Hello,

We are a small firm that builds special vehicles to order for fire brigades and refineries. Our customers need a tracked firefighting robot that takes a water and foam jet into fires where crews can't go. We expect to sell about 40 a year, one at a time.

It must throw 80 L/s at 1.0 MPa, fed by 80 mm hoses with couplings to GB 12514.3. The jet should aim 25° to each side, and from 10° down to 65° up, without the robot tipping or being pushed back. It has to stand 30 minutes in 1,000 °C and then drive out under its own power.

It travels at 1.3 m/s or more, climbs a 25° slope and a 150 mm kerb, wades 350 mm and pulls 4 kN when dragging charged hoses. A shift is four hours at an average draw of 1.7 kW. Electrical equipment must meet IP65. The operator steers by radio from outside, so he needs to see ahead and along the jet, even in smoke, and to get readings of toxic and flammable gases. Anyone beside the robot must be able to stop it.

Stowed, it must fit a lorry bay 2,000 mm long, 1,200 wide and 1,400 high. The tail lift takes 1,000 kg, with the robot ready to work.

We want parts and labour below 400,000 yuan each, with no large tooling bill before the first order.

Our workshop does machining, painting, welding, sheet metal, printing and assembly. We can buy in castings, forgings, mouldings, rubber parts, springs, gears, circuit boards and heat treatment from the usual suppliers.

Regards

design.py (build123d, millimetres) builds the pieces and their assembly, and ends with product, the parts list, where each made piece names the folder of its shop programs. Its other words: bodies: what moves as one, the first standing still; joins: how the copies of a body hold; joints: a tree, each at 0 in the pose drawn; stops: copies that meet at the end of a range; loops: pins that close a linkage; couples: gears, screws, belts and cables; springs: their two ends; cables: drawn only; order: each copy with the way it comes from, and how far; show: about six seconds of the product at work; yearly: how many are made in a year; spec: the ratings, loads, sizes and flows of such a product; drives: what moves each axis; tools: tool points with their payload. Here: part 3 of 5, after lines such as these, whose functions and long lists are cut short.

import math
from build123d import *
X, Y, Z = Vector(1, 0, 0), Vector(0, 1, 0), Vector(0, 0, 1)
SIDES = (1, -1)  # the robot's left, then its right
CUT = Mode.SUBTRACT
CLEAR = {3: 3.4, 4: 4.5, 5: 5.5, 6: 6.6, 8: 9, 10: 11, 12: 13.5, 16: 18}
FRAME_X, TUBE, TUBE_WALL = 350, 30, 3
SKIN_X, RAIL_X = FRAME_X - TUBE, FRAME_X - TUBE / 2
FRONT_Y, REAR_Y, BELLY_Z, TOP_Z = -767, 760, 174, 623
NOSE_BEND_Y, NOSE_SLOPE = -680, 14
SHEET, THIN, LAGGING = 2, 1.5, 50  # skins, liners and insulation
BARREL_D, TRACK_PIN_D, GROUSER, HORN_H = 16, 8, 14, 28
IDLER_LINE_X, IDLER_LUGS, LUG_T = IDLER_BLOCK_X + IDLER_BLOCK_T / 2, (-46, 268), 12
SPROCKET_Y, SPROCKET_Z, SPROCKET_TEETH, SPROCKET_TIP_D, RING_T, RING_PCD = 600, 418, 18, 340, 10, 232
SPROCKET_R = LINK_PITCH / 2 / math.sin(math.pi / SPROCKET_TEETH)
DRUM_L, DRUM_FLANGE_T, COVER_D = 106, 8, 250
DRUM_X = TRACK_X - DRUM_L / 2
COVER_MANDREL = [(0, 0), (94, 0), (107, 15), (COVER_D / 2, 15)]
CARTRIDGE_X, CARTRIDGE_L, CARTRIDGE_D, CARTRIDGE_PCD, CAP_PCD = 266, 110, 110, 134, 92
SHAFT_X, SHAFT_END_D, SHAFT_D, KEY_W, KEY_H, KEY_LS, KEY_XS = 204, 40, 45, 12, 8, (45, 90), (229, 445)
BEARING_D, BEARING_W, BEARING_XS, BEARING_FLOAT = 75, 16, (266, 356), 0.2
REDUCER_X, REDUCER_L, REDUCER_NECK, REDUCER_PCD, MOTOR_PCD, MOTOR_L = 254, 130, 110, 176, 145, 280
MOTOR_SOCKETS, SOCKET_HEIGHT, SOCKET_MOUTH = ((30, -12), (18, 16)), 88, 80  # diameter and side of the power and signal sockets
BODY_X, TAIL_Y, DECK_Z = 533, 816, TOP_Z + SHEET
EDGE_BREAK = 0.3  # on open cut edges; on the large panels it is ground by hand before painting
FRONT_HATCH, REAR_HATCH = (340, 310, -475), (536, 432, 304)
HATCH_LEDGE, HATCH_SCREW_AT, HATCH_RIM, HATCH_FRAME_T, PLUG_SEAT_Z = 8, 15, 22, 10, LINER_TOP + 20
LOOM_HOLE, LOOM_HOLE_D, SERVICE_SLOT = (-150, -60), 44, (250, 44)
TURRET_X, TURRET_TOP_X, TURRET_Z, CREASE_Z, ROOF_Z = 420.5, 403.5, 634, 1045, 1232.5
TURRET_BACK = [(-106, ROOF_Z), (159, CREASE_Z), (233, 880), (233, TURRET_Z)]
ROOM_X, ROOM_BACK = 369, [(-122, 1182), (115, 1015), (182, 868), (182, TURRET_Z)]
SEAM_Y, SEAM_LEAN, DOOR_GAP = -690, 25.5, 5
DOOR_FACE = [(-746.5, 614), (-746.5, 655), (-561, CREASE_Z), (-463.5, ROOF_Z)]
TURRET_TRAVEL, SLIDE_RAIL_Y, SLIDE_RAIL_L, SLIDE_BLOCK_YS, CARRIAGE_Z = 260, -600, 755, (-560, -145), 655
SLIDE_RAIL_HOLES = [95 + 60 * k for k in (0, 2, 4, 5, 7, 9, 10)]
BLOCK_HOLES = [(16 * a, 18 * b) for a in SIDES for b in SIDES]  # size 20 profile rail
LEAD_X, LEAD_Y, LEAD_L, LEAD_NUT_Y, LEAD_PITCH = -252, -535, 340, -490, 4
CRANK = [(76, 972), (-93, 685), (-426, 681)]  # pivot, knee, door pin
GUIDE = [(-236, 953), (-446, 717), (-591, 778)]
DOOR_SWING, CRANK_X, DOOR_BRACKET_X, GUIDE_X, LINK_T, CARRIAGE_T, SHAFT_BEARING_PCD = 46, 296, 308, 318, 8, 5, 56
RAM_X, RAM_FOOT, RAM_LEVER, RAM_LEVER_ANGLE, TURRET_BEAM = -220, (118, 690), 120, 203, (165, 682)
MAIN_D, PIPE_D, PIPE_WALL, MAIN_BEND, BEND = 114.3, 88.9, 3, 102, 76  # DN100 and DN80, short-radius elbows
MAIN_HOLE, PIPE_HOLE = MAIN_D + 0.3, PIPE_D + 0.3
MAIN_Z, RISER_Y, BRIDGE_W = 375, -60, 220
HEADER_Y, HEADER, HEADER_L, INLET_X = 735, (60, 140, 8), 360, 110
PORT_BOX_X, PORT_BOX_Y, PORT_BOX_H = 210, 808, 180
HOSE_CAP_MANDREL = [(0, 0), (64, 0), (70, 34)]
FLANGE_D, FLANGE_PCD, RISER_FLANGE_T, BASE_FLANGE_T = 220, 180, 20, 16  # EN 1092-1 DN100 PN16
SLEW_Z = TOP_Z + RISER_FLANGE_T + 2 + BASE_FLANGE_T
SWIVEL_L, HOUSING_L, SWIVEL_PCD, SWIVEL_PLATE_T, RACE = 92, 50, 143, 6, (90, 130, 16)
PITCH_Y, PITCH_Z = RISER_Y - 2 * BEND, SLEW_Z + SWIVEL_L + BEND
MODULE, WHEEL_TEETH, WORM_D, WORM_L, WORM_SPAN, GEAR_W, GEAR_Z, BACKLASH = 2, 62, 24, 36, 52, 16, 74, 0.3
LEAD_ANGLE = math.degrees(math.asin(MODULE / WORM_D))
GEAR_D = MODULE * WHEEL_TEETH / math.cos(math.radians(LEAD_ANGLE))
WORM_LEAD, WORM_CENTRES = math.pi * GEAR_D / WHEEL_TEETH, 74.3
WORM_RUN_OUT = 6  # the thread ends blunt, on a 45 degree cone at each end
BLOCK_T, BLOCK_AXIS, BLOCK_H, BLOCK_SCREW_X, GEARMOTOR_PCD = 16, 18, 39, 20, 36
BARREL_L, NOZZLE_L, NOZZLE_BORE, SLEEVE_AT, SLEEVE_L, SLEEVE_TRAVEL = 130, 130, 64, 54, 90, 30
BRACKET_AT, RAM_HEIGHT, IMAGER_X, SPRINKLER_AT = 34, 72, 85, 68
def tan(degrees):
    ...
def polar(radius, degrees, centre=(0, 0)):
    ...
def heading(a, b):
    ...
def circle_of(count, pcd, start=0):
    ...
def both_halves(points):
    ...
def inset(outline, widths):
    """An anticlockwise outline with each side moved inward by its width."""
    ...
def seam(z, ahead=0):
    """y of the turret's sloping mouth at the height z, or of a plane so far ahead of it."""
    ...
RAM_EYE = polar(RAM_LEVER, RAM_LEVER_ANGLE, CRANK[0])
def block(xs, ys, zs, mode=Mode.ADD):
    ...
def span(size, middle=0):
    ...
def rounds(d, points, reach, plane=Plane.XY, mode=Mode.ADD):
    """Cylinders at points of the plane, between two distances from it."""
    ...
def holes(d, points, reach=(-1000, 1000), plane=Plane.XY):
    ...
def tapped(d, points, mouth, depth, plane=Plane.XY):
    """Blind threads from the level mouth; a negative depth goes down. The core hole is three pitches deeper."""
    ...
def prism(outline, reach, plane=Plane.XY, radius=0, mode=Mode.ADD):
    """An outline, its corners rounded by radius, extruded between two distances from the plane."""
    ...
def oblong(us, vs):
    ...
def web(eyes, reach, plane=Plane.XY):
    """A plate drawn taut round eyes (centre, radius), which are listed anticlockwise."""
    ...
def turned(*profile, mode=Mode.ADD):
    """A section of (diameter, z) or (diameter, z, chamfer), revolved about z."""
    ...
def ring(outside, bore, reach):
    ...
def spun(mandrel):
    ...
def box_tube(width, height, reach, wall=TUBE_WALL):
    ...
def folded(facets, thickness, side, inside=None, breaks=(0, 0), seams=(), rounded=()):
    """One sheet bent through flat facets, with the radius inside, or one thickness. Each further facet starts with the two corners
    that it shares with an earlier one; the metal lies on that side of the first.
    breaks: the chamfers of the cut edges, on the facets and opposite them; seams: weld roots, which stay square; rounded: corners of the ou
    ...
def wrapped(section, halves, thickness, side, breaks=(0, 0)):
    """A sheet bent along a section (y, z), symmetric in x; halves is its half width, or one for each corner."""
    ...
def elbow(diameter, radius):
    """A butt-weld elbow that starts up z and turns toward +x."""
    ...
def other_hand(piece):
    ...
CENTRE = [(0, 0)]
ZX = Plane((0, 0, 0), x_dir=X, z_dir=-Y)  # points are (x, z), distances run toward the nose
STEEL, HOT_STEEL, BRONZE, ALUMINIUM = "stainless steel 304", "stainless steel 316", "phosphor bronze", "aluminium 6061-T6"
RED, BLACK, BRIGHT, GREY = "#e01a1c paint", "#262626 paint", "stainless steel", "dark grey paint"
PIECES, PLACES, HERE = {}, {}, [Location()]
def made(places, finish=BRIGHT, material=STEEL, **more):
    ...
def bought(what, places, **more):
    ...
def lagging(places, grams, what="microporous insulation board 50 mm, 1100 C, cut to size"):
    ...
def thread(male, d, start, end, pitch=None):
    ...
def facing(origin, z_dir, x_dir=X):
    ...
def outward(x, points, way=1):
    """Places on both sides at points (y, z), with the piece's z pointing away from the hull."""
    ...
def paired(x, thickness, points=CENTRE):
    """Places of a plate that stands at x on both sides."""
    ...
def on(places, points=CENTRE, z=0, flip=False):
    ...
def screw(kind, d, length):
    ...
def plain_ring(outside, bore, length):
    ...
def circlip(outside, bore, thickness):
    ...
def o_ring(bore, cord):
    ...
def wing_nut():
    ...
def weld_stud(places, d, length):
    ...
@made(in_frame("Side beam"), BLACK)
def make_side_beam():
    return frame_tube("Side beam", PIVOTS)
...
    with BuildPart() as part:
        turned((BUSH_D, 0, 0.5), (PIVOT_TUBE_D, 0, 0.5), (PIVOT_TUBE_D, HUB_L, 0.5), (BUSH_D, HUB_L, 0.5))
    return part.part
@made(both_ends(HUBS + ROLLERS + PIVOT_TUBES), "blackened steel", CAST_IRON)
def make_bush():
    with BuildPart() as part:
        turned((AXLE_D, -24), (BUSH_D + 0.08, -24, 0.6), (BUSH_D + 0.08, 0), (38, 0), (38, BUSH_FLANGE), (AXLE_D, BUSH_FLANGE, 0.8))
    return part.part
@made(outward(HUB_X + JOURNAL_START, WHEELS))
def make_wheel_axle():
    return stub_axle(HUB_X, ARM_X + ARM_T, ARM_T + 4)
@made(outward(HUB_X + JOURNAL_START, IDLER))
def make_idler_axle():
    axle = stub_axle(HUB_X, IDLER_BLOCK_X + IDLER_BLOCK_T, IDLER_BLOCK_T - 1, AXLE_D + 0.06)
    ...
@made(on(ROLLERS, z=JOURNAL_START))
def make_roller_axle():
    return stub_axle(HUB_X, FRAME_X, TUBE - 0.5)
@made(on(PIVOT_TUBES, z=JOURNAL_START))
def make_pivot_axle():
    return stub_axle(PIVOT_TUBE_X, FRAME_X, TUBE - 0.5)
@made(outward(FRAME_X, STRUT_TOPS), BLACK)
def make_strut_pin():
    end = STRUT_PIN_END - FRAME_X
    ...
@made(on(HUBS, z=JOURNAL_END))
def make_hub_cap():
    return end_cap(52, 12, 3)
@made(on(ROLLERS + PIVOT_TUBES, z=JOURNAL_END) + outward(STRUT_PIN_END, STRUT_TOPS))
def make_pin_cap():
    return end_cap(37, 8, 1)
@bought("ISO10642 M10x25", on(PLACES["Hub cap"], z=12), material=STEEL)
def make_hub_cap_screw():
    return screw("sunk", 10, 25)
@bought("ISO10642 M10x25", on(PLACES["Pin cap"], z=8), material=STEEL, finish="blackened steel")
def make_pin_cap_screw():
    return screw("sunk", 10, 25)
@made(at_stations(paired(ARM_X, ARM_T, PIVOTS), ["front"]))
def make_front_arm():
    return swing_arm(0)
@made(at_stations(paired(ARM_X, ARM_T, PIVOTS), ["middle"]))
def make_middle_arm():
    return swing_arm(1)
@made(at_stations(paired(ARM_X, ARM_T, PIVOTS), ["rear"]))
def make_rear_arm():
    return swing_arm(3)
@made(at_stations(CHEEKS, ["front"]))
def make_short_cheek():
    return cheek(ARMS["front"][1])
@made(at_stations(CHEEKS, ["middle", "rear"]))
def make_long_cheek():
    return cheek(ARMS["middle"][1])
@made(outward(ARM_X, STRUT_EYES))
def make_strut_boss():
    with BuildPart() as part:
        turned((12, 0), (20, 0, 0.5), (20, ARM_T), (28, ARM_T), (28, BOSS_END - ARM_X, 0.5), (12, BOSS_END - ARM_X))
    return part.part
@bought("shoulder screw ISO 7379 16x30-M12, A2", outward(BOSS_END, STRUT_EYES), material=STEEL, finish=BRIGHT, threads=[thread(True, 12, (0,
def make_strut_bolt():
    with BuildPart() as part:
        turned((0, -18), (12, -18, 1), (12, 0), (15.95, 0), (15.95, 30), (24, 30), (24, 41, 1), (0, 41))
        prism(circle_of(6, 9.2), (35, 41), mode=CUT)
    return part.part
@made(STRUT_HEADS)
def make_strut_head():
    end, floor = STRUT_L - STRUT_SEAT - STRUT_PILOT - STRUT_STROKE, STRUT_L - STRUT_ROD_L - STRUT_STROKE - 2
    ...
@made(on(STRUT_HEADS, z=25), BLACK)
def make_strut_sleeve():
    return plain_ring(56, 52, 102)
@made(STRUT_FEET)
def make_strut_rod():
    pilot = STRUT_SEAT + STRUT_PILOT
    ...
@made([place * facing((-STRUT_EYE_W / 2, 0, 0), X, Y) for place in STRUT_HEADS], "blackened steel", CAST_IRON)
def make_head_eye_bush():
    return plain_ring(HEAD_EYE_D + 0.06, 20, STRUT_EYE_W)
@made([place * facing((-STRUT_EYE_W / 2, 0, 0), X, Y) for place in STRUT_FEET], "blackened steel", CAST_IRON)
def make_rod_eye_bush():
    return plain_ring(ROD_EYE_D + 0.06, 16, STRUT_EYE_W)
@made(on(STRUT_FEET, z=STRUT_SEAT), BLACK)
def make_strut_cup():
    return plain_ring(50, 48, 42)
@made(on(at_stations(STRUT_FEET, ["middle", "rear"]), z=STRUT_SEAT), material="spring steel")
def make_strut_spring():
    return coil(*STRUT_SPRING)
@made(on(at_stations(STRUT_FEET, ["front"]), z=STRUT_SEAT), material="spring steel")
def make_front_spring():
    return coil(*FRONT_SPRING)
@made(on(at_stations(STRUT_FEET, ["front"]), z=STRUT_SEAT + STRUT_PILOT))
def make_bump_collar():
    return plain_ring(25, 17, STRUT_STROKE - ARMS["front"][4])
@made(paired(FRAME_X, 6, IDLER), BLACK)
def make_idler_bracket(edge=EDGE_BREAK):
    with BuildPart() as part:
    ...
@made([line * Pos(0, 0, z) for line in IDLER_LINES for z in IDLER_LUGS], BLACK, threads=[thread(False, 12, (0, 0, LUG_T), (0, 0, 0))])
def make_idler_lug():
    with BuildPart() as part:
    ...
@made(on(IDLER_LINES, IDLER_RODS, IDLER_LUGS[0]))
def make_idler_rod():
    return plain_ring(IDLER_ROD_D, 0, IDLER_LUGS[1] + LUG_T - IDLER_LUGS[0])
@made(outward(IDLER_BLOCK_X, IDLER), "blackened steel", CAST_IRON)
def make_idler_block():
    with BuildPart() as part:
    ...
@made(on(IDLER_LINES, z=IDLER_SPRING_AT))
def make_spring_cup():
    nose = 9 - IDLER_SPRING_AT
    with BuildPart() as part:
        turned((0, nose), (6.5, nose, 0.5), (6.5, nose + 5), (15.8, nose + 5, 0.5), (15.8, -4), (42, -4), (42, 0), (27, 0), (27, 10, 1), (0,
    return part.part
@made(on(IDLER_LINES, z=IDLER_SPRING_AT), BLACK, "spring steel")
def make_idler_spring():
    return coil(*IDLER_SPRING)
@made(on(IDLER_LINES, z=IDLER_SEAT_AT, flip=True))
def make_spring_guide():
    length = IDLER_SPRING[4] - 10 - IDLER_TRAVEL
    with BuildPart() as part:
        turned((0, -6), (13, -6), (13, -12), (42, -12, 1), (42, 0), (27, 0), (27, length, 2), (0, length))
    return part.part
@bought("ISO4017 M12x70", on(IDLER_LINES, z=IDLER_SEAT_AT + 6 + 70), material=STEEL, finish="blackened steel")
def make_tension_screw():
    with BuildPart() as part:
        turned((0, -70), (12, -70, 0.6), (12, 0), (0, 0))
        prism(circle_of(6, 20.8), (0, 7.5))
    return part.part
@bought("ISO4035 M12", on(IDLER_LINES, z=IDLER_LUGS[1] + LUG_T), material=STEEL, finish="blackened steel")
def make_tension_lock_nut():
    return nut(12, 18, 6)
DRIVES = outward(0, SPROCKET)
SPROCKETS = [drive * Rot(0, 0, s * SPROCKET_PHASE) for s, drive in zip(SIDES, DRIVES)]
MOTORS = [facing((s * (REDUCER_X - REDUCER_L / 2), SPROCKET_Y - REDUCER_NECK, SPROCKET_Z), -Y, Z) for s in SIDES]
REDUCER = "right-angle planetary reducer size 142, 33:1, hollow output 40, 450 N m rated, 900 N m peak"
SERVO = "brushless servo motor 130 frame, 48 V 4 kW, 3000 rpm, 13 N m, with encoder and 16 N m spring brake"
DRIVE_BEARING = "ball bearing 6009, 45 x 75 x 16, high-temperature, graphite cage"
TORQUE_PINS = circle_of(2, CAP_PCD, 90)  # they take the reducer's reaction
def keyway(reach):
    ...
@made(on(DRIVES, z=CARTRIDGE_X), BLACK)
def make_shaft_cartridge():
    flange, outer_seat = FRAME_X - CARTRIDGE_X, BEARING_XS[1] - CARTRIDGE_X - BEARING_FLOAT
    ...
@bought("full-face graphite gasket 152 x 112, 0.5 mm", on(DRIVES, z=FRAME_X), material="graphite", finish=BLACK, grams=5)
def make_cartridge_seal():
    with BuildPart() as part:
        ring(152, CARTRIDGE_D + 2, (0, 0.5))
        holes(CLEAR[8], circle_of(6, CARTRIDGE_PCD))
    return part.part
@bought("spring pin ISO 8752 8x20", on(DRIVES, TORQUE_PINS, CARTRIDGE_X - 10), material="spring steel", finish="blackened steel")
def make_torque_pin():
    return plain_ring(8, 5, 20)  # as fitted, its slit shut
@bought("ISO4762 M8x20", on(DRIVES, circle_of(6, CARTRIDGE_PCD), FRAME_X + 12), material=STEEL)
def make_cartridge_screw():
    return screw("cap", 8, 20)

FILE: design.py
@made(on(SPROCKETS, z=SHAFT_X), material=HOT_STEEL)
def make_drive_shaft():
    end, slip, seat = DRUM_X + DRUM_L - 1, SHAFT_END_D - 0.05, SHAFT_D + 0.01
    steps = [(0, SHAFT_X), (slip, SHAFT_X, 1), (slip, REDUCER_X), (seat, REDUCER_X, 1), (seat, BEARING_XS[0] - 1.85), (42.5, BEARING_XS[0] - 1.85), (42.5, BEARING_XS[0]),
             (seat, BEARING_XS[0]), (seat, BEARING_XS[0] + BEARING_W), (51, BEARING_XS[0] + BEARING_W), (51, BEARING_XS[1]), (seat, BEARING_XS[1]), (seat, DRUM_X, 0.5),
             (slip, DRUM_X), (slip, end, 1), (0, end)]
    with BuildPart() as part:
        turned(*((d, x - SHAFT_X, *edge) for d, x, *edge in steps))
        with BuildSketch(Plane.YZ.offset(SHAFT_END_D / 2 - 5)):
            for x, length in zip(KEY_XS, KEY_LS):
                with Locations((0, x - SHAFT_X)):
                    SlotOverall(length, KEY_W, rotation=90)
        extrude(amount=KEY_H, mode=CUT)
        tapped(12, CENTRE, end - SHAFT_X, -26)
    return part.part


def parallel_key(length):
    with BuildPart() as part:
        with BuildSketch(Plane.YZ):
            SlotOverall(length, KEY_W, rotation=90)
        extrude(amount=KEY_H)
    return part.part


def keyed(end, material):
    return bought(f"parallel key DIN 6885 A 12x8x{KEY_LS[end]}", on(SPROCKETS, [(SHAFT_END_D / 2 - 5, 0)], KEY_XS[end]), material=material, finish=BRIGHT)


@keyed(0, "steel C45")
def make_reducer_key():
    return parallel_key(KEY_LS[0])


@keyed(1, HOT_STEEL)
def make_sprocket_key():
    return parallel_key(KEY_LS[1])


@bought(DRIVE_BEARING, [drive * Pos(0, 0, x) for drive in DRIVES for x in BEARING_XS], finish=BRIGHT, grams=95)
def make_drive_bearing_inner_ring():
    return plain_ring(56, SHAFT_D, BEARING_W)


@bought(DRIVE_BEARING, PLACES["Drive bearing inner ring"], finish=BRIGHT, grams=150)
def make_drive_bearing_outer_ring():
    return plain_ring(BEARING_D, 56.1, BEARING_W)


@bought("circlip DIN 471 45x1.75", on(DRIVES, z=BEARING_XS[0] - 1.75), material="stainless spring steel 301", finish=BRIGHT, flexible=True)
def make_shaft_circlip():
    return circlip(52, 42.5, 1.75)


@lagging(on(DRIVES, z=BEARING_XS[0] + BEARING_W + 1), 30, "ceramic fibre sleeve 66 x 51 x 70")
def make_shaft_insulation():
    return plain_ring(66, 51.1, 70)


SEAL_CAP_X = CARTRIDGE_X + CARTRIDGE_L + 0.5
SEAL_CAPS = on(DRIVES, z=SEAL_CAP_X)


@bought("full-face graphite gasket 110 x 75, 0.5 mm", on(SEAL_CAPS, z=-0.5), material="graphite", finish=BLACK, grams=3)
def make_seal_cap_gasket():
    with BuildPart() as part:
        ring(CARTRIDGE_D, BEARING_D, (0, 0.5))
        holes(CLEAR[6], circle_of(6, CAP_PCD))
    return part.part


@made(SEAL_CAPS, BLACK)
def make_seal_cap():
    pilot = BEARING_XS[1] + BEARING_W + 2 * BEARING_FLOAT - SEAL_CAP_X
    with BuildPart() as part:
        turned((57, pilot, 0.5), (BEARING_D - 0.1, pilot, 0.5), (BEARING_D - 0.1, 0), (CARTRIDGE_D, 0), (CARTRIDGE_D, 8, 1), (47, 8), (47, 5), (57, 5))
        holes(CLEAR[6], circle_of(6, CAP_PCD))
    return part.part


@soft_seal("graphite packing seal ring 45 x 57 x 6", on(SEAL_CAPS, z=-1), 10)
def make_shaft_packing():
    return plain_ring(57, SHAFT_D - 1.6, 6)


@bought("ISO7380 M6x16", on(SEAL_CAPS, circle_of(6, CAP_PCD), 8), material=STEEL)
def make_seal_cap_screw():
    return screw("button", 6, 16)


@made(on(DRIVES, z=REDUCER_X), "aluminium", ALUMINIUM)
def make_reducer_plate():
    with BuildPart() as part:
        prism(oblong(span(150), span(150)), (0, CARTRIDGE_X - REDUCER_X), radius=12)
        holes(62, CENTRE)
        holes(8, TORQUE_PINS)
        holes(CLEAR[6], circle_of(6, CAP_PCD))
        holes(11, circle_of(6, CAP_PCD), (0, 7))
        holes(10, circle_of(4, REDUCER_PCD, 45))
    return part.part


@bought("ISO4762 M6x16", on(DRIVES, circle_of(6, CAP_PCD), REDUCER_X + 7, True), material=STEEL)
def make_reducer_plate_screw():
    return screw("cap", 6, 16)


@bought("radial shaft seal 45 x 62 x 6, FKM", on(DRIVES, z=REDUCER_X + 3), material="rubber FKM", finish="black rubber", grams=18)
def make_lip_seal():
    return plain_ring(62, SHAFT_D, 6)


@bought(REDUCER, on(DRIVES, z=REDUCER_X), finish=GREY, grams=17000,
        threads=[thread(False, 8, (-REDUCER_NECK, u, v - REDUCER_L / 2), (16 - REDUCER_NECK, u, v - REDUCER_L / 2)) for u, v in circle_of(4, MOTOR_PCD, 45)])
def make_reducer_housing():
    neck = Plane((0, 0, -REDUCER_L / 2), x_dir=Y, z_dir=-X)
    with BuildPart() as part:
        turned((0, -REDUCER_L), (142, -REDUCER_L, 6), (142, 0), (61.95, 0), (61.95, 2.5, 0.5), (0, 2.5))
        prism(oblong(span(150), span(150)), (-14, 0), radius=12)
        rounds(96, CENTRE, (0, REDUCER_NECK), neck)
        prism(oblong(span(128), span(128)), (REDUCER_NECK - 16, REDUCER_NECK), neck, 8)
        holes(56.1, CENTRE, (-110, 5))
        holes(40.1, CENTRE, (0, REDUCER_NECK), neck)
        holes(80, CENTRE, (REDUCER_NECK - 4, REDUCER_NECK), neck)
        holes(8, circle_of(4, MOTOR_PCD, 45), (REDUCER_NECK - 16, REDUCER_NECK), neck)
        holes(CLEAR[10], circle_of(4, REDUCER_PCD, 45))
    return part.part


@bought(REDUCER, on(SPROCKETS, z=REDUCER_X), finish=BRIGHT, grams=1000)
def make_reducer_output():
    with BuildPart() as part:
        turned((SHAFT_END_D, -109.8), (56, -109.8), (56, 0), (SHAFT_END_D, 0, 0.5))
        keyway(span(300))
    return part.part


@bought(REDUCER, MOTORS, finish=BRIGHT, grams=520)
def make_reducer_input():
    with BuildPart() as part:
        turned((0, 28.1 - REDUCER_NECK), (40, 28.1 - REDUCER_NECK), (40, -3.1), (22, -3.1, 0.5), (22, -55), (0, -55))
        block((0, 13.8), span(6), (-55, 0), CUT)
    return part.part


@bought("ISO4762 M10x25", on(DRIVES, circle_of(4, REDUCER_PCD, 45), REDUCER_X - 14, True), material=STEEL)
def make_reducer_screw():
    return screw("cap", 10, 25)

@bought(SERVO, MOTORS, finish=BLACK, grams=17400)
def make_track_motor():
    with BuildPart() as part:
        prism(oblong(span(128), span(128)), (0, 12), radius=8)
        prism(both_halves([(26, -64), (64, -26), (64, 26), (26, 64)]), (12, MOTOR_L - 40))
        turned((0, -3), (79.95, -3, 0.5), (79.95, 0), (110, 0), (110, MOTOR_L, 5), (0, MOTOR_L))
        for d, side in MOTOR_SOCKETS:
            block((50, SOCKET_HEIGHT), span(d - 4, side), (36, 60))
            rounds(d, [(SOCKET_HEIGHT, side)], (34, SOCKET_MOUTH))
        holes(22.1, CENTRE, (-5, 150))
        holes(CLEAR[8], circle_of(4, MOTOR_PCD, 45))
    return part.part


@bought(SERVO, MOTORS, finish=BRIGHT, grams=800)
def make_track_motor_shaft():
    with BuildPart() as part:
        turned((0, -55), (21.98, -55, 0.5), (21.98, 149.8), (0, 149.8))
        block((0, 13.5), span(6), (-50, -10))
    return part.part


@bought("ISO4762 M8x25", on(MOTORS, circle_of(4, MOTOR_PCD, 45), 12), material=STEEL)
def make_track_motor_screw():
    return screw("cap", 8, 25)


@made(on(SPROCKETS, z=DRUM_X), BLACK)
def make_sprocket_hub():
    with BuildPart() as part:
        turned((SHAFT_END_D, 0, 0.6), (63.8, 0, 0.5), (63.8, DRUM_FLANGE_T), (70, DRUM_FLANGE_T), (70, DRUM_L - DRUM_FLANGE_T), (63.8, DRUM_L - DRUM_FLANGE_T),
               (63.8, DRUM_L, 0.5), (SHAFT_END_D, DRUM_L, 0.6))
        keyway(span(300))
    return part.part


@made([place * Pos(0, 0, x) for place in SPROCKETS for x in (DRUM_X, DRUM_X + DRUM_L - DRUM_FLANGE_T)], BLACK)
def make_sprocket_flange():
    with BuildPart() as part:
        ring(COVER_D + 4, 64, (0, DRUM_FLANGE_T))
        holes(8, circle_of(6, RING_PCD))
        holes(36, circle_of(6, 124, 30))
    return part.part


@made(on(SPROCKETS, z=DRUM_X + DRUM_FLANGE_T), BLACK)
def make_sprocket_drum():
    return plain_ring(168, 164, DRUM_L - 2 * DRUM_FLANGE_T)


@made([place * Pos(0, 0, x) for place in SPROCKETS for x in (DRUM_X - RING_T, DRUM_X + DRUM_L)], material=HOT_STEEL)
def make_sprocket_ring():
    seat, flank, tip = 12, 38, SPROCKET_TIP_D / 2
    centre = (SPROCKET_R - BARREL_D / 2 - 0.3 + seat, 0)
    root = polar(seat, 90 + flank, centre)
    along = root[0] * math.cos(math.radians(flank)) + root[1] * math.sin(math.radians(flank))
    crest = polar(math.sqrt(along ** 2 + tip ** 2 - math.hypot(*root) ** 2) - along, flank, root)
    at = lambda point, k, s=1: polar(math.hypot(*point), s * heading((0, 0), point) + 360 * k / SPROCKET_TEETH)
    with BuildPart() as part:
        with BuildSketch():
            with BuildLine():
                for k in range(SPROCKET_TEETH):
                    Line(at(crest, k, -1), at(root, k, -1))
                    ThreePointArc(at(root, k, -1), at((centre[0] - seat, 0), k), at(root, k))
                    Polyline(at(root, k), at(crest, k), at(crest, k + 1, -1))
            make_face()
            Circle(104, mode=CUT)
        extrude(amount=RING_T)
        holes(CLEAR[8], circle_of(6, RING_PCD))
    return part.part


@made(on(SPROCKETS, z=DRUM_X + DRUM_L + RING_T + COVER_MANDREL[-1][1], flip=True), BLACK)
def make_sprocket_cover(edge=EDGE_BREAK):
    with BuildPart() as part:
        spun(COVER_MANDREL)
        if edge:
            chamfer(part.edges().sort_by(SortBy.LENGTH)[-2:], edge)
        holes(CLEAR[8], circle_of(6, RING_PCD))
    return part.part


@bought("ISO7380 M8x20", on(SPROCKETS, circle_of(6, RING_PCD), DRUM_X - RING_T, True), material=STEEL)
def make_inner_ring_screw():
    return screw("button", 8, 20)


@bought("ISO7380 M8x20", on(SPROCKETS, circle_of(6, RING_PCD), DRUM_X + DRUM_L + RING_T + THIN), material=STEEL, finish="blackened steel")
def make_outer_ring_screw():
    return screw("button", 8, 20)


@made(on(SPROCKETS, z=DRUM_X + DRUM_L))
def make_shaft_end_plate():
    return plain_ring(58, CLEAR[12], 6)


@bought("ISO4762 M12x30", on(SPROCKETS, z=DRUM_X + DRUM_L + 6), material=STEEL)
def make_shaft_end_screw():
    return screw("cap", 12, 30)


# ---------------------------------------------------------------- water main

HEADER_BACK = HEADER_Y + HEADER[0]
REAR_FACE = [facing((0, PORT_BOX_Y + SHEET, MAIN_Z), Y)]
INLETS = [(s * INLET_X, 0) for s in SIDES]
FLANGE_BOLTS = circle_of(8, FLANGE_PCD, 22.5)
RISER = [Pos(0, RISER_Y, 0)]


@made([facing((0, RISER_Y + MAIN_BEND, MAIN_Z), Y)])
def make_main_pipe():
    return plain_ring(MAIN_D, MAIN_D - 2 * PIPE_WALL, HEADER_Y + 5 - RISER_Y - MAIN_BEND)


@bought("butt-weld elbow DN100 90 deg short radius, 114.3 x 3, 304", [facing((0, RISER_Y + MAIN_BEND, MAIN_Z), -Y, Z)], material=STEEL, finish=BRIGHT)
def make_main_elbow():
    with BuildPart() as part:
        elbow(MAIN_D, MAIN_BEND)
    return part.part


@made(on(RISER, z=MAIN_Z + MAIN_BEND))
def make_riser():
    return plain_ring(MAIN_D, MAIN_D - 2 * PIPE_WALL, TOP_Z + 12 - MAIN_Z - MAIN_BEND)


@made(on(RISER, z=TOP_Z))
def make_bridge():
    """The channel across the hull that takes the jet's reaction."""
    with BuildPart() as part:
        wrapped(both_halves([(BRIDGE_W / 2, -LAGGING), (BRIDGE_W / 2, 0)]), SKIN_X - SHEET, 4, -Y)
        holes(MAIN_HOLE, CENTRE)
        holes(LOOM_HOLE_D, [(LOOM_HOLE[0], 0)])
    return part.part


def flange(bore, thickness, bolt_hole):
    with BuildPart() as part:
        turned((bore, 0, 0.5), (FLANGE_D, 0, 0.5), (FLANGE_D, thickness, 0.5), (bore, thickness, 0.5))
        holes(bolt_hole, FLANGE_BOLTS)
    return part.part


@made(on(RISER, z=TOP_Z))
def make_riser_flange():
    return flange(MAIN_HOLE, RISER_FLANGE_T, 16)


@bought("full-face graphite gasket DN100 PN16, 2 mm", on(RISER, z=TOP_Z + RISER_FLANGE_T), material="graphite", finish=BLACK, grams=70)
def make_flange_gasket():
    with BuildPart() as part:
        ring(FLANGE_D, 115, (0, 2))
        holes(CLEAR[16], FLANGE_BOLTS)
    return part.part


@made([facing((0, HEADER_Y + HEADER[0] / 2, MAIN_Z), X, Y)])
def make_header():
    with BuildPart() as part:
        box_tube(*HEADER[:2], span(HEADER_L), HEADER[2])
        holes(MAIN_HOLE, CENTRE, (-HEADER[0], 0), Plane.YZ)
        holes(PIPE_HOLE, [(0, x) for x, _ in INLETS], (0, HEADER[0]), Plane.YZ)
    return part.part


@made(outward(HEADER_L / 2, [(HEADER_Y + HEADER[0] / 2, MAIN_Z)]))
def make_header_end():
    with BuildPart() as part:
        prism(oblong(span(HEADER[0] - 6), span(HEADER[1] - 6)), (0, 6), radius=6)
    return part.part


PORT_BOX_SECTION = [(y, MAIN_Z + s * PORT_BOX_H / 2) for y, s in ((REAR_Y - TUBE, -1), (PORT_BOX_Y, -1), (PORT_BOX_Y, 1), (REAR_Y - TUBE, 1))]


@made(HERE, BLACK)
def make_port_box(edge=EDGE_BREAK):
    with BuildPart() as part:
        wrapped(PORT_BOX_SECTION, PORT_BOX_X, SHEET, -Z, (0, edge))
        holes(90, [(x, MAIN_Z) for x, _ in INLETS], plane=ZX)
    return part.part


@made(paired(PORT_BOX_X, SHEET), BLACK)
def make_port_box_end():
    with BuildPart() as part:
        prism(PORT_BOX_SECTION, (0, SHEET), Plane.YZ)
    return part.part


@bought("hose coupling, male, 80 mm, GB 12514.3, weld end, with check flap", on(REAR_FACE, INLETS), material=STEEL, finish=BRIGHT)
def make_hose_coupling():
    root = HEADER_BACK - 5 - PORT_BOX_Y - SHEET
    with BuildPart() as part:
        turned((76, root), (PIPE_D, root), (PIPE_D, 6), (83, 6), (83, 16), (88, 16), (84, 25), (76, 25))
    return part.part


@lagging(on(REAR_FACE, INLETS), 80, "moulded ceramic fibre cap liner")
def make_hose_cap_liner():
    (_, (top, _), (rim, depth)) = HOSE_CAP_MANDREL
    with BuildPart() as part:
        turned((89.2, 0), (2 * rim, 0), (2 * top, depth, 4), (0, depth), (0, 25), (89.2, 25))
    return part.part


@made(on(REAR_FACE, INLETS, HOSE_CAP_MANDREL[-1][1], True), BLACK)
def make_hose_cap():
    with BuildPart() as part:
        spun(HOSE_CAP_MANDREL)
    return part.part


@made(on(REAR_FACE, z=HOSE_CAP_MANDREL[-1][1] + THIN))
def make_cap_holder():
    with BuildPart() as part:
        web([(inlet, 16) for inlet in INLETS], (0, 6))
        holes(CLEAR[8], CENTRE)
    return part.part


@weld_stud(REAR_FACE, 8, 55)
def make_holder_stud():
    return plain_ring(8, 0, 55)


@bought("DIN315 M8", on(PLACES["Cap holder"], z=6), material=STEEL)
def make_holder_wing_nut():
    return wing_nut()


# ---------------------------------------------------------------- monitor

SWIVELS = [Pos(0, RISER_Y, SLEW_Z) * Rot(0, 0, 180), facing((BEND + SWIVEL_L, PITCH_Y, PITCH_Z), -X, Z)]
WORMS = [swivel * facing((WORM_CENTRES, 0, GEAR_Z), Y * way, -X) for swivel, way in zip(SWIVELS, (-1, 1))]
# bearing blocks of the slew worm, the pitch worm and the turret's screw; the first of each pair carries the motor
BLOCKS = [swivel * facing((WORM_CENTRES, s * WORM_SPAN, GEAR_Z), Y * s, -X * s) for swivel, way in zip(SWIVELS, (-1, 1)) for s in (way, -way)] + [
    facing((LEAD_X, y, CARRIAGE_Z), Y * s, -X * s) for s, y in ((1, LEAD_Y + LEAD_L), (-1, LEAD_Y))]
BLOCK_FEET = [place * facing((0, -BLOCK_AXIS, BLOCK_T / 2), Y) for place in BLOCKS]
BLOCK_SCREWS = [(s * BLOCK_SCREW_X, 0) for s in SIDES]
SWIVEL_SCREWS, GEAR_SCREWS = circle_of(12, SWIVEL_PCD), circle_of(6, 109)
BARREL = [facing((0, PITCH_Y - BEND, PITCH_Z), -Y)]
NOZZLE = on(BARREL, z=BARREL_L)
RACE_Z = HOUSING_L - RACE[2]
SWIVEL_BEARING = "crossed roller bearing RB9016, 90 x 130 x 16"
AIM_MOTOR = "planetary gear motor 42 mm, 24 V 60 W, 25:1, 120 rpm, 3.8 N m, with absolute encoder"


@made(on(RISER, z=SLEW_Z - BASE_FLANGE_T))
def make_monitor_flange():
    return flange(76, BASE_FLANGE_T, CLEAR[16])


@bought("ISO4762 M16x35", on(RISER, FLANGE_BOLTS, SLEW_Z), material=STEEL)
def make_flange_bolt():
    return screw("cap", 16, 35)


@made(SWIVELS)
def make_swivel_housing():
    with BuildPart() as part:
        turned((76, 0), (100, 0, 2), (100, 24), (154, 24, 1), (154, HOUSING_L - 0.1, 0.5), (RACE[1], HOUSING_L - 0.1, 0.5), (RACE[1], RACE_Z), (118, RACE_Z), (118, 30),
               (88, 30, 1.5), (88, 8), (76, 8))
        holes(6, SWIVEL_SCREWS)
    return part.part


@made(SWIVELS)
def make_swivel_spigot():
    wheel = GEAR_Z + GEAR_W / 2
    with BuildPart() as part:
        turned((76, 9), (87.8, 9, 1), (87.8, 15), (83.2, 15), (83.2, 19.15), (87.8, 19.15), (87.8, RACE_Z - 2.15), (84.5, RACE_Z - 2.15), (84.5, RACE_Z), (RACE[0], RACE_Z, 0.5),
               (RACE[0], HOUSING_L), (97.95, HOUSING_L, 0.5), (97.95, wheel), (118, wheel), (118, wheel + 5, 0.5), (98, wheel + 5),
               (PIPE_D, SWIVEL_L), (83, SWIVEL_L), (76, SWIVEL_L - 14))
        holes(4, GEAR_SCREWS)
    return part.part


@bought("ORING 83x3", on(SWIVELS, z=17.1), material="rubber EPDM")
def make_swivel_seal():
    return o_ring(83, 3)


@bought(SWIVEL_BEARING, on(SWIVELS, z=RACE_Z), finish=BRIGHT, grams=300)
def make_swivel_bearing_inner_ring():
    return plain_ring(109.9, RACE[0], RACE[2])


@bought(SWIVEL_BEARING, on(SWIVELS, z=RACE_Z), finish=BRIGHT, grams=450)
def make_swivel_bearing_outer_ring():
    return plain_ring(RACE[1], 110, RACE[2])


@bought("spiral circlip for an 88 mm shaft, 2 thick", on(SWIVELS, z=RACE_Z - 2), material="stainless spring steel 301", finish=BRIGHT, flexible=True)
def make_swivel_circlip():
    return circlip(95, 84.5, 2)


@made(on(SWIVELS, z=HOUSING_L))
def make_swivel_plate():
    with BuildPart() as part:
        rounds(158, CENTRE, (0, SWIVEL_PLATE_T))
        prism(oblong((30, WORM_CENTRES + 29), span(2 * (WORM_SPAN + BLOCK_T))), (0, SWIVEL_PLATE_T), radius=3)
        holes(118, CENTRE)
        holes(CLEAR[6], SWIVEL_SCREWS)
        holes(6, [(WORM_CENTRES + u, s * (WORM_SPAN + BLOCK_T / 2)) for u, _ in BLOCK_SCREWS for s in SIDES])
    return part.part


@bought("ISO7380 M6x16", on(SWIVELS, SWIVEL_SCREWS, HOUSING_L + SWIVEL_PLATE_T), material=STEEL)
def make_swivel_screw():
    return screw("button", 6, 16)


@made(on(SWIVELS, z=GEAR_Z), "bronze", BRONZE)
def make_worm_wheel():
    pitch, step = GEAR_D / 2, 360 / WHEEL_TEETH
    base = pitch * math.cos(math.radians(20))
    involute = lambda r: math.degrees(math.tan(math.acos(base / r)) - math.acos(base / r))
    gap = lambda r: step / 4 + math.degrees(BACKLASH / 2 / pitch) + involute(r) - involute(pitch)
    radii = (pitch - 1.25 * MODULE, pitch, pitch + MODULE)
    with BuildPart() as part:
        for z in span(GEAR_W):
            with BuildSketch(Plane.XY.offset(z)):
                with BuildLine():
                    for k in range(WHEEL_TEETH):
                        middle = k * step + math.degrees(z * tan(LEAD_ANGLE) / pitch)
                        for s in SIDES:
                            ThreePointArc(*(polar(r, middle + s * gap(r)) for r in radii))
                        Line(*(polar(radii[0], middle + s * gap(radii[0])) for s in SIDES))
                        Line(polar(radii[2], middle + gap(radii[2])), polar(radii[2], middle + step - gap(radii[2])))
                make_face()
        loft(ruled=True)
        holes(98, CENTRE)
        holes(CLEAR[4], GEAR_SCREWS)
    return part.part


@bought("ISO4762 M4x20", on(SWIVELS, GEAR_SCREWS, GEAR_Z - GEAR_W / 2, True), material=STEEL)
def make_worm_wheel_screw():
    return screw("cap", 4, 20)


def motor_socket(end):
    """The bore for a gearmotor's shaft in the end of a worm or screw, and the thread of its set screw."""
    holes(8, CENTRE, (end - 21, end))
    holes(4, [(0, end - 15)], (-20, 0), Plane.YZ)


@made(WORMS)
def make_worm():
    root, tip, end = WORM_D - 2.5 * MODULE, WORM_D + 2 * MODULE, WORM_SPAN + 8
    half_gap = lambda d: WORM_LEAD / 4 + (d - WORM_D) / 2 * tan(20)
    with BuildPart() as groove:
        with BuildSketch(Plane.XZ):
            Polygon(*((d / 2, s * half_gap(d)) for d, s in ((root, -1), (tip + 1, -1), (tip + 1, 1), (root, 1))), align=None)
        sweep(path=Edge.make_helix(WORM_LEAD, WORM_LEAD, WORM_D / 2), is_frenet=True)
    with BuildPart() as part:
        turned((0, -end), (12, -end, 0.5), (12, -WORM_SPAN), (16, -WORM_SPAN), (16, -WORM_L / 2 - WORM_RUN_OUT), (tip, -WORM_L / 2),
               (tip, WORM_L / 2), (16, WORM_L / 2 + WORM_RUN_OUT), (16, WORM_SPAN), (12, WORM_SPAN), (12, end, 0.5), (0, end))
        for turn in range(-5, 4):
            add(Pos(0, 0, (turn + 0.5) * WORM_LEAD) * groove.part, mode=CUT)
        motor_socket(end)
    return part.part


@made(BLOCKS, "aluminium", ALUMINIUM)
def make_bearing_block():
    with BuildPart() as part:
        block(span(52), (-BLOCK_AXIS, BLOCK_H - BLOCK_AXIS), (0, BLOCK_T))
        holes(28, CENTRE, (0, 8.1))
        holes(22, CENTRE)
        holes(CLEAR[4], circle_of(4, GEARMOTOR_PCD, 45))
        holes(CLEAR[6], [(x, BLOCK_T / 2) for x, _ in BLOCK_SCREWS], plane=ZX)
    return part.part


@bought("BEARING 6001", BLOCKS)
def make_block_bearing_inner_ring():
    return plain_ring(17.1, 12, 8)


@bought("BEARING 6001", BLOCKS)
def make_block_bearing_outer_ring():
    return plain_ring(28, 17.2, 8)


@bought("ISO4762 M6x45", on(BLOCK_FEET, BLOCK_SCREWS, BLOCK_H), material=STEEL)
def make_block_screw():
    return screw("cap", 6, 45)


GEARMOTOR_THREADS = [thread(False, 4, (u, v, 0), (u, v, 11)) for u, v in circle_of(4, GEARMOTOR_PCD, 45)]


def gearmotor():
    with BuildPart() as part:
        turned((8.1, -2), (21.95, -2, 0.5), (21.95, 0), (42, 0), (42, 46), (40, 46), (40, 112), (36, 112), (36, 130, 2), (0, 130), (0, 20), (8.1, 20))
        holes(4, circle_of(4, GEARMOTOR_PCD, 45), (0, 11))
    return part.part


def gearmotor_shaft():
    with BuildPart() as part:
        turned((0, -28), (7.98, -28, 0.5), (7.98, 19.8), (0, 19.8))
        block((-5, -3), span(10), (-28, -12), CUT)
    return part.part


@bought(AIM_MOTOR, on(BLOCKS[:4:2], z=BLOCK_T), finish=BLACK, grams=880, threads=GEARMOTOR_THREADS)
def make_aim_motor():
    return gearmotor()


@bought(AIM_MOTOR, on(WORMS, z=WORM_SPAN + BLOCK_T), finish=BRIGHT, grams=18)
def make_aim_motor_shaft():
    return gearmotor_shaft()


@bought("butt-weld elbow DN80 90 deg short radius, 88.9 x 3, 304",
        [Pos(0, RISER_Y, PITCH_Z - BEND), facing((BEND + SWIVEL_L, RISER_Y, PITCH_Z), X, -Y), facing((2 * BEND + SWIVEL_L, RISER_Y - BEND, PITCH_Z), -Y, -X),
         facing((BEND, PITCH_Y, PITCH_Z), -X, -Y)], material=STEEL, finish=BRIGHT)
def make_elbow():
    with BuildPart() as part:
        elbow(PIPE_D, BEND)
    return part.part


@made([facing((BEND, RISER_Y, PITCH_Z), X, Z)])
def make_spool():
    with BuildPart() as part:
        ring(PIPE_D, PIPE_D - 2 * PIPE_WALL, (0, SWIVEL_L))
        holes(16.25, [(0, SPRINKLER_AT)], (0, PIPE_D), Plane.YZ)
    return part.part


SPRINKLER = [Pos(BEND + SPRINKLER_AT, RISER_Y, PITCH_Z + PIPE_D / 2 - 4)]


@bought("weld nipple M16x1.5 x 30, 304", SPRINKLER, material=STEEL, finish=BRIGHT, threads=[thread(True, 16, (0, 0, 18), (0, 0, 30), 1.5)])
def make_sprinkler_nipple():
    return plain_ring(16, 9, 30)


@bought("solenoid water valve DN8, 16 bar, 24 V 8 W", on(SPRINKLER, z=20), finish="brass", grams=320,
        threads=[thread(False, 16, (0, 0, 0), (0, 0, 12), 1.5), thread(False, 16, (0, 0, 50), (0, 0, 38), 1.5)])
def make_sprinkler_valve():
    with BuildPart() as part:
        block(span(28), span(28), (0, 50))
        rounds(30, [(0, 25)], (14, 56), Plane.YZ)
        turned((0, 0), (16, 0), (16, 12), (8, 12), (8, 38), (16, 38), (16, 50), (0, 50), mode=CUT)
    return part.part


@bought("mist sprinkler head M16x1.5", on(SPRINKLER, z=70), material=STEEL, finish=BRIGHT, threads=[thread(True, 16, (0, 0, 0), (0, 0, -10), 1.5)])
def make_sprinkler_head():
    with BuildPart() as part:
        turned((8, -10), (16, -10, 0.8), (16, 0), (24, 0), (24, 8), (12, 20), (4, 20), (4, 12), (8, 8))
    return part.part


@made(BARREL)
def make_barrel():
    return plain_ring(PIPE_D, PIPE_D - 2 * PIPE_WALL, BARREL_L)


@made(NOZZLE)
def make_nozzle_body():
    with BuildPart() as part:
        turned((83, 0), (PIPE_D, 0), (PIPE_D, SLEEVE_AT), (79.85, SLEEVE_AT), (79.85, 114), (75.2, 114), (75.2, 118.15), (79.85, 118.15), (79.85, NOZZLE_L, 1.5),
               (NOZZLE_BORE, NOZZLE_L, 2), (NOZZLE_BORE, 50))
    return part.part


@bought("ORING 75x3", on(NOZZLE, z=116.1), material="rubber EPDM")
def make_sleeve_seal():
    return o_ring(75, 3)


@made(on(NOZZLE, z=NOZZLE_L))
def make_baffle():
    """Its gap to the nozzle's lip has the area of a 48 mm bore: 80 L/s at 1.0 MPa."""
    with BuildPart() as part:
        turned((12.2, -4), (18.4, -4), (60, 9), (60, 14, 0.5), (12.2, 14))
    return part.part


@made(on(NOZZLE, z=NOZZLE_L - 78))
def make_baffle_stem():
    return plain_ring(12, 0, 91)


@made([NOZZLE[0] * Pos(0, 0, 54) * Rot(0, 0, 90 + 120 * k) for k in range(3)])
def make_baffle_vane():
    with BuildPart() as part:
        prism(oblong((6, NOZZLE_BORE / 2 - 0.05), (0, 36)), span(3), ZX)
    return part.part


@made(on(NOZZLE, z=SLEEVE_AT), "bronze", BRONZE)
def make_nozzle_sleeve():
    with BuildPart() as part:
        turned((80, 0, 1.5), (108, 0, 0.5), (108, 16, 2), (92, 16), (92, SLEEVE_L, 1), (88, SLEEVE_L), (80, SLEEVE_L - 8))
        holes(5, SLEEVE_SCREWS)
    return part.part


SLEEVE_SCREWS = [polar(50, 90 + 22 * s) for s in SIDES]
LUG_AT = BARREL_L + SLEEVE_AT - 6


@made(on(BARREL, z=LUG_AT))
def make_sleeve_lug():
    with BuildPart() as part:
        web([(SLEEVE_SCREWS[0], 11), (SLEEVE_SCREWS[1], 11), ((0, RAM_HEIGHT), 11)], (0, 6))
        holes(PIPE_D + 1, CENTRE)
        holes(CLEAR[5], SLEEVE_SCREWS + [(0, RAM_HEIGHT)])
    return part.part


@bought("ISO4762 M5x16", on(BARREL, SLEEVE_SCREWS, LUG_AT, True) + on(BARREL, [(0, RAM_HEIGHT)], LUG_AT + 6), material=STEEL)
def make_sleeve_screw():
    return screw("cap", 5, 16)


BRACKET_SCREWS = [(10 * s, RAM_HEIGHT) for s in SIDES] + [(-IMAGER_X, 18 * s) for s in SIDES]
SLEEVE_RAM = "linear actuator 24 V 10 W, 400 N, 30 mm stroke, self-locking, with potentiometer and end switches"
SLEEVE_RAM_L = LUG_AT - BRACKET_AT - 6


@made(on(BARREL, z=BRACKET_AT))
def make_barrel_bracket():
    with BuildPart() as part:
        web([((0, 0), 54), ((0, RAM_HEIGHT), 20), ((-IMAGER_X, 0), 28)], (0, 6))
        holes(PIPE_HOLE, CENTRE)
        holes(CLEAR[4], BRACKET_SCREWS)
    return part.part


@bought(SLEEVE_RAM, on(BARREL, [(0, RAM_HEIGHT)], BRACKET_AT + 6), finish="aluminium", grams=380, threads=[thread(False, 4, (10 * s, 0, 0), (10 * s, 0, 8)) for s in SIDES])
def make_sleeve_actuator():
    end = SLEEVE_RAM_L - 12
    with BuildPart() as part:
        turned((0, 0), (34, 0, 1), (34, end, 3), (12.1, end), (12.1, end - 10), (18.1, end - 10), (18.1, end - 30 - SLEEVE_TRAVEL), (0, end - 30 - SLEEVE_TRAVEL))
        holes(4, [(10 * s, 0) for s in SIDES], (0, 8))
    return part.part


@bought(SLEEVE_RAM, on(BARREL, [(0, RAM_HEIGHT)], LUG_AT), finish=BRIGHT, grams=70, threads=[thread(False, 5, (0, 0, 0), (0, 0, -12))])
def make_sleeve_actuator_rod():
    with BuildPart() as part:
        turned((0, -42 - SLEEVE_TRAVEL), (18, -42 - SLEEVE_TRAVEL), (18, -22 - SLEEVE_TRAVEL), (12, -22 - SLEEVE_TRAVEL), (12, 0), (5, 0), (5, -12), (0, -12))
    return part.part


@bought("visible and thermal camera, 24 V 5 W, IP67", on(BARREL, [(-IMAGER_X, 0)], BRACKET_AT + 6), finish=GREY, grams=450,
        threads=[thread(False, 4, (0, 18 * s, 0), (0, 18 * s, 8)) for s in SIDES])
def make_monitor_camera():
    with BuildPart() as part:
        prism(oblong(span(50), span(68)), (0, 96), radius=12)
        rounds(26, [(0, 16 * s) for s in SIDES], (96, 104))
        holes(4, [(0, 18 * s) for s in SIDES], (0, 8))
    return part.part


@bought("ISO4762 M4x12", on(BARREL, BRACKET_SCREWS, BRACKET_AT, True), material=STEEL)
def make_bracket_screw():
    return screw("cap", 4, 12)


# ---------------------------------------------------------------- turret

TURRET_SECTION = [(seam(ROOF_Z + THIN), ROOF_Z), *TURRET_BACK]
ROOM_SECTION = [(seam(ROOM_BACK[0][1] + THIN), ROOM_BACK[0][1]), *ROOM_BACK]
SILL_Z = TURRET_Z - SHEET
SHAFT_BEARING_SCREWS = [polar(SHAFT_BEARING_PCD / 2, 120 * k, CRANK[0]) for k in range(3)]


def turret_half(z):
    return TURRET_X - max(z - CREASE_Z, 0) * (TURRET_X - TURRET_TOP_X) / (ROOF_Z - CREASE_Z)


def creased_side(lower, upper, edge):
    with BuildPart() as part:
        folded([[(turret_half(z), y, z) for y, z in facet] for facet in (lower, upper)], THIN, X, breaks=(0, edge))
    return part.part


def mouth_plate(outline, reach, edge=0):
    """A plate parallel to the turret's mouth; its outline is (x, z) on its rear face."""
    plane = Plane((0, seam(0, reach[0]), 0), x_dir=X, z_dir=(0, *polar(1, 180 - SEAM_LEAN)))
    with BuildPart() as part:
        prism([(x, z / math.cos(math.radians(SEAM_LEAN))) for x, z in outline], (0, reach[1] - reach[0]), plane)
        if edge:
            chamfer(part.faces().sort_by(SortBy.AREA)[-2:].edges(), edge)
    return part.part


def arch(outside, inside):
    """The turret's mouth as (x, z), so far in from the outer skin and so far out from the inner one."""
    roof = ROOM_BACK[0][1] + inside
    return both_halves([(TURRET_TOP_X - outside, ROOF_Z - outside), (TURRET_X - outside, CREASE_Z), (TURRET_X - outside, SILL_Z), (ROOM_X + inside, SILL_Z), (ROOM_X + inside, roof)])


def between_skins(section):
    prism(section, span(2 * TURRET_X), Plane.YZ, 2)
    for s in SIDES:
        prism([(s * TURRET_X, CREASE_Z - 2), (s * 500, CREASE_Z), (s * 500, 1300), (s * (turret_half(1300) - 0.2), 1300)], span(2000), ZX, mode=CUT)


@made(HERE, RED)
def make_turret_roof(edge=EDGE_BREAK):
    with BuildPart() as part:
        wrapped(TURRET_SECTION, [turret_half(z) for _, z in TURRET_SECTION], THIN, Z, (0, edge))
    return part.part


@made(HERE, RED)
def make_left_turret_side(edge=EDGE_BREAK):
    crease = (seam(CREASE_Z, -0.1), CREASE_Z)
    return creased_side([crease, *TURRET_BACK[1:], (seam(TURRET_Z), TURRET_Z)], [crease, TURRET_BACK[1], TURRET_BACK[0], (seam(ROOF_Z, -0.1), ROOF_Z)], edge)


@made(HERE, RED)
def make_right_turret_side(edge=EDGE_BREAK):
    return other_hand(make_left_turret_side(edge))


@lagging(HERE, 13000, "ceramic fibre blanket 50 mm, 1260 C, cut and sewn to shape")
def make_turret_insulation():
    inside = inset([*ROOM_SECTION[::-1], (seam(TURRET_Z), TURRET_Z)], [-THIN] * 4 + [0, 0])[:5]
    with BuildPart() as part:
        between_skins([*TURRET_SECTION, (seam(TURRET_Z + THIN), TURRET_Z)])
        prism([(inside[0][0], 0), *inside[1:4], (-1000, inside[4][1]), (-1000, 0)], span(2 * (ROOM_X + THIN)), Plane.YZ, mode=CUT)
    return part.part


@made(HERE)
def make_turret_ceiling():
    with BuildPart() as part:
        wrapped(ROOM_SECTION, ROOM_X, THIN, Z)
    return part.part


@made(paired(ROOM_X, THIN))
def make_turret_inner_side():
    with BuildPart() as part:
        prism([(seam(ROOM_BACK[0][1]), ROOM_BACK[0][1]), *ROOM_BACK, (seam(TURRET_Z), TURRET_Z)], (0, THIN), Plane.YZ)
        holes(8, SHAFT_BEARING_SCREWS, plane=Plane.YZ)
    return part.part


@made(HERE, RED)
def make_turret_sill():
    with BuildPart() as part:
        prism(both_halves([(TURRET_X + THIN, TURRET_BACK[-1][0] + THIN), (TURRET_X + THIN, SEAM_Y), (ROOM_X, SEAM_Y), (ROOM_X, ROOM_BACK[-1][0])]), (SILL_Z, TURRET_Z))
    return part.part


@bought("silica cloth curtain, 1100 C, sewn to a 20 mm band", HERE, material="ceramic fibre felt", finish=BLACK, grams=100)
def make_turret_curtain():
    """It hangs to the deck, notched where the slide takes it over the rear hatch and the screw heads."""
    back = TURRET_BACK[-1][0]
    strip = lambda width: both_halves([(TURRET_X, back), (TURRET_X, NOSE_BEND_Y), (TURRET_X - width, NOSE_BEND_Y), (TURRET_X - width, back - width)])
    with BuildPart() as part:
        prism(strip(20), (SILL_Z - 1, SILL_Z))
        prism(strip(3), (DECK_Z + 0.5, SILL_Z - 1))
        block(span(REAR_HATCH[0] + 2 * HATCH_RIM + 4), (0, 300), (DECK_Z, DECK_Z + SHEET + 0.5), CUT)
        for x in (REAR_HATCH[0] / 2 + HATCH_SCREW_AT, RAIL_X):
            for s in SIDES:
                block(span(14, s * x), (0, 300), (DECK_Z, DECK_Z + 5), CUT)
    return part.part


@made(HERE, RED)
def make_turret_jamb(edge=EDGE_BREAK):
    return mouth_plate(arch(-THIN, 0), (0, SHEET), edge)


@bought("ceramic fibre gasket tape 4 mm, cut to outline", HERE, material="ceramic fibre felt", finish=BLACK, grams=90)
def make_door_seal():
    return mouth_plate(arch(2, 8), (SHEET, SHEET + 4))  # the door squeezes it by a quarter


@made(HERE)
def make_left_carriage():
    front, back = SLIDE_RAIL_Y, ROOM_BACK[-1][0] - 2
    wall = [(front, CARRIAGE_Z), (back, CARRIAGE_Z), (back, 864), (112, 1012), (40, 1012), (-270, 990), (front, 720)]
    with BuildPart() as part:
        folded([[(ROOM_X, *point) for point in wall], [(x, y, CARRIAGE_Z) for y, x in oblong((front, back), (ROOM_X, RAIL_X - 25))]], CARRIAGE_T, -X)
        for window in ([(-490, 715), (-270, 715), (-270, 910)], [(-200, 715), (120, 715), (120, 850), (20, 950), (-200, 930)]):
            prism(window, span(1000), Plane.YZ, 15, CUT)
        holes(20.2, GUIDE[:1], plane=Plane.YZ)
        holes(5, SHAFT_BEARING_SCREWS, plane=Plane.YZ)
        holes(6.5, [(RAIL_X + u, y + v) for y in SLIDE_BLOCK_YS for u, v in BLOCK_HOLES])
    return part.part


@made(HERE)
def make_right_carriage():
    return other_hand(make_left_carriage())


@made([facing((0, *TURRET_BEAM), X, Y)])
def make_turret_beam():
    with BuildPart() as part:
        box_tube(TUBE, TUBE, span(2 * (ROOM_X - CARRIAGE_T)))
    return part.part


PROFILE_RAIL = "profile rail guide size 20, stainless, 755 long, with two blocks"
RAILS = [Pos(s * RAIL_X, SLIDE_RAIL_Y, DECK_Z) for s in SIDES]


@bought(PROFILE_RAIL, RAILS, finish=BRIGHT, grams=1670)
def make_slide_rail():
    with BuildPart() as part:
        prism(both_halves([(10, 0), (10, 6), (7, 9), (10, 12), (10, 17.5)]), (-SLIDE_RAIL_L, 0), ZX)
        holes(6, [(0, y) for y in SLIDE_RAIL_HOLES])
        holes(9.5, [(0, y) for y in SLIDE_RAIL_HOLES], (9, 20))
    return part.part


@bought(PROFILE_RAIL, [Pos(s * RAIL_X, y, DECK_Z) for s in SIDES for y in SLIDE_BLOCK_YS], finish=GREY, grams=300,
        threads=[thread(False, 5, (u, v, 30), (u, v, 21)) for u, v in BLOCK_HOLES])
def make_slide_block():
    with BuildPart() as part:
        prism(both_halves([(22, 30), (22, 4.6), (10.05, 4.6), (10.05, 6), (7.05, 9), (10.05, 12), (10.05, 17.55)]), span(80), ZX)
        holes(5, BLOCK_HOLES, (21, 30))
    return part.part


@bought("ISO4762 M5x16", on(RAILS, [(0, y) for y in SLIDE_RAIL_HOLES], 9), material=STEEL)
def make_rail_screw():
    return screw("cap", 5, 16)


@bought("ISO4762 M5x12", on(PLACES["Slide block"], BLOCK_HOLES, CARRIAGE_Z + CARRIAGE_T - DECK_Z), material=STEEL)
def make_carriage_screw():
    return screw("cap", 5, 12)


@made(on(RAILS, [(0, -LUG_T / 2), (0, SLIDE_RAIL_L + LUG_T / 2)]))
def make_rail_stop():
    with BuildPart() as part:
        prism(both_halves([(22, 0), (22, 22), (18, 26)]), span(LUG_T), ZX)
    return part.part


LEAD_SCREW = "trapezoidal lead screw Tr16x4 with machined ends and bronze flange nut"
SLIDE_MOTOR = "planetary gear motor 42 mm, 24 V 60 W, 6:1, 500 rpm, 1 N m, with absolute encoder"
LEAD_END = facing((LEAD_X, LEAD_Y + LEAD_L, CARRIAGE_Z), Y, -Z)
LEAD_NUT = [facing((LEAD_X, LEAD_NUT_Y, CARRIAGE_Z), -Y)]
NUT_SCREWS = circle_of(2, 40)


@made(on(BLOCK_FEET[4:], z=-LUG_T))
def make_block_pad():
    with BuildPart() as part:
        prism(oblong(span(100), span(BLOCK_T + 20, 10)), (0, LUG_T), radius=2)
        holes(6, BLOCK_SCREWS)
    return part.part


@bought(LEAD_SCREW, [LEAD_END], material=STEEL, finish=BRIGHT)
def make_lead_screw():
    with BuildPart() as part:
        turned((0, -LEAD_L - 8), (12, -LEAD_L - 8, 0.5), (12, -LEAD_L), (16, -LEAD_L), (16, 0), (12, 0), (12, 8, 0.5), (0, 8))
        motor_socket(8)
    return part.part


@bought(LEAD_SCREW, LEAD_NUT, material=BRONZE, finish="bronze")
def make_lead_nut():
    with BuildPart() as part:
        turned((16.1, -24), (26, -24, 0.5), (26, 0), (52, 0), (52, 6), (16.1, 6))
        holes(CLEAR[5], NUT_SCREWS)
    return part.part


PIECES["Lead screw"]["threads"] = [thread(False, 4, (-8, 0, -7), (-4, 0, -7))]


@made(LEAD_NUT)
def make_nut_fork():
    arm = -ROOM_X + 14 - LEAD_X
    with BuildPart() as part:
        prism([(arm, 0), (arm, -10), (-62, -10), (-48, -24), (30, -24), (30, 26), (-30, 26), (-38, 0)], (-LUG_T, 0))
        holes(27, CENTRE)
        block(span(27), (-30, 0), span(30), CUT)
        holes(5, NUT_SCREWS)
    return part.part


@bought("ISO4762 M5x16", on(LEAD_NUT, NUT_SCREWS, 6), material=STEEL)
def make_nut_screw():
    return screw("cap", 5, 16)


@bought(SLIDE_MOTOR, on(BLOCKS[4:5], z=BLOCK_T), finish=BLACK, grams=780, threads=GEARMOTOR_THREADS)
def make_slide_motor():
    return gearmotor()


@bought(SLIDE_MOTOR, on([LEAD_END], z=BLOCK_T), finish=BRIGHT, grams=18)
def make_slide_motor_shaft():
    return gearmotor_shaft()


@bought("ISO4762 M4x25", on(BLOCKS[::2], circle_of(4, GEARMOTOR_PCD, 45), 0, True), material=STEEL)
def make_gearmotor_screw():
    return screw("cap", 4, 25)


@bought("ISO4026 M4x5", [shaft * facing((-8, 0, -23), -X, Y) for shaft in PLACES["Aim motor shaft"] + PLACES["Slide motor shaft"]], material=STEEL)
def make_set_screw():
    with BuildPart() as part:
        turned((0, -5), (4, -5, 0.5), (4, 0), (0, 0))
        prism(circle_of(6, 2.3), (-2, 0), mode=CUT)
    return part.part


# ---------------------------------------------------------------- door and its linkage

DOOR_BACK = DOOR_GAP + THIN
DOOR_SECTION = [(seam(DECK_Z + 1, DOOR_BACK + 1.2), DECK_Z + 1), *DOOR_FACE, (seam(ROOF_Z, DOOR_BACK), ROOF_Z)]
RAM = facing((RAM_X, *RAM_FOOT), (0, *polar(1, heading(RAM_FOOT, RAM_EYE))))
DOOR_RAM = "linear actuator 24 V 70 W, 3000 N, self-locking screw, bronze-bushed eyes, with potentiometer and end switches"
FORK_XS, FORK_W = (RAM_X - 16.5, RAM_X + 10.5), 33
SHAFT_BEARINGS = outward(ROOM_X - CARRIAGE_T, CRANK[:1], -1)


@made(HERE, RED)
def make_door_skin(edge=EDGE_BREAK):
    with BuildPart() as part:
        wrapped(DOOR_SECTION, [turret_half(z) for _, z in DOOR_SECTION], THIN, -Z, (0, edge))
    return part.part
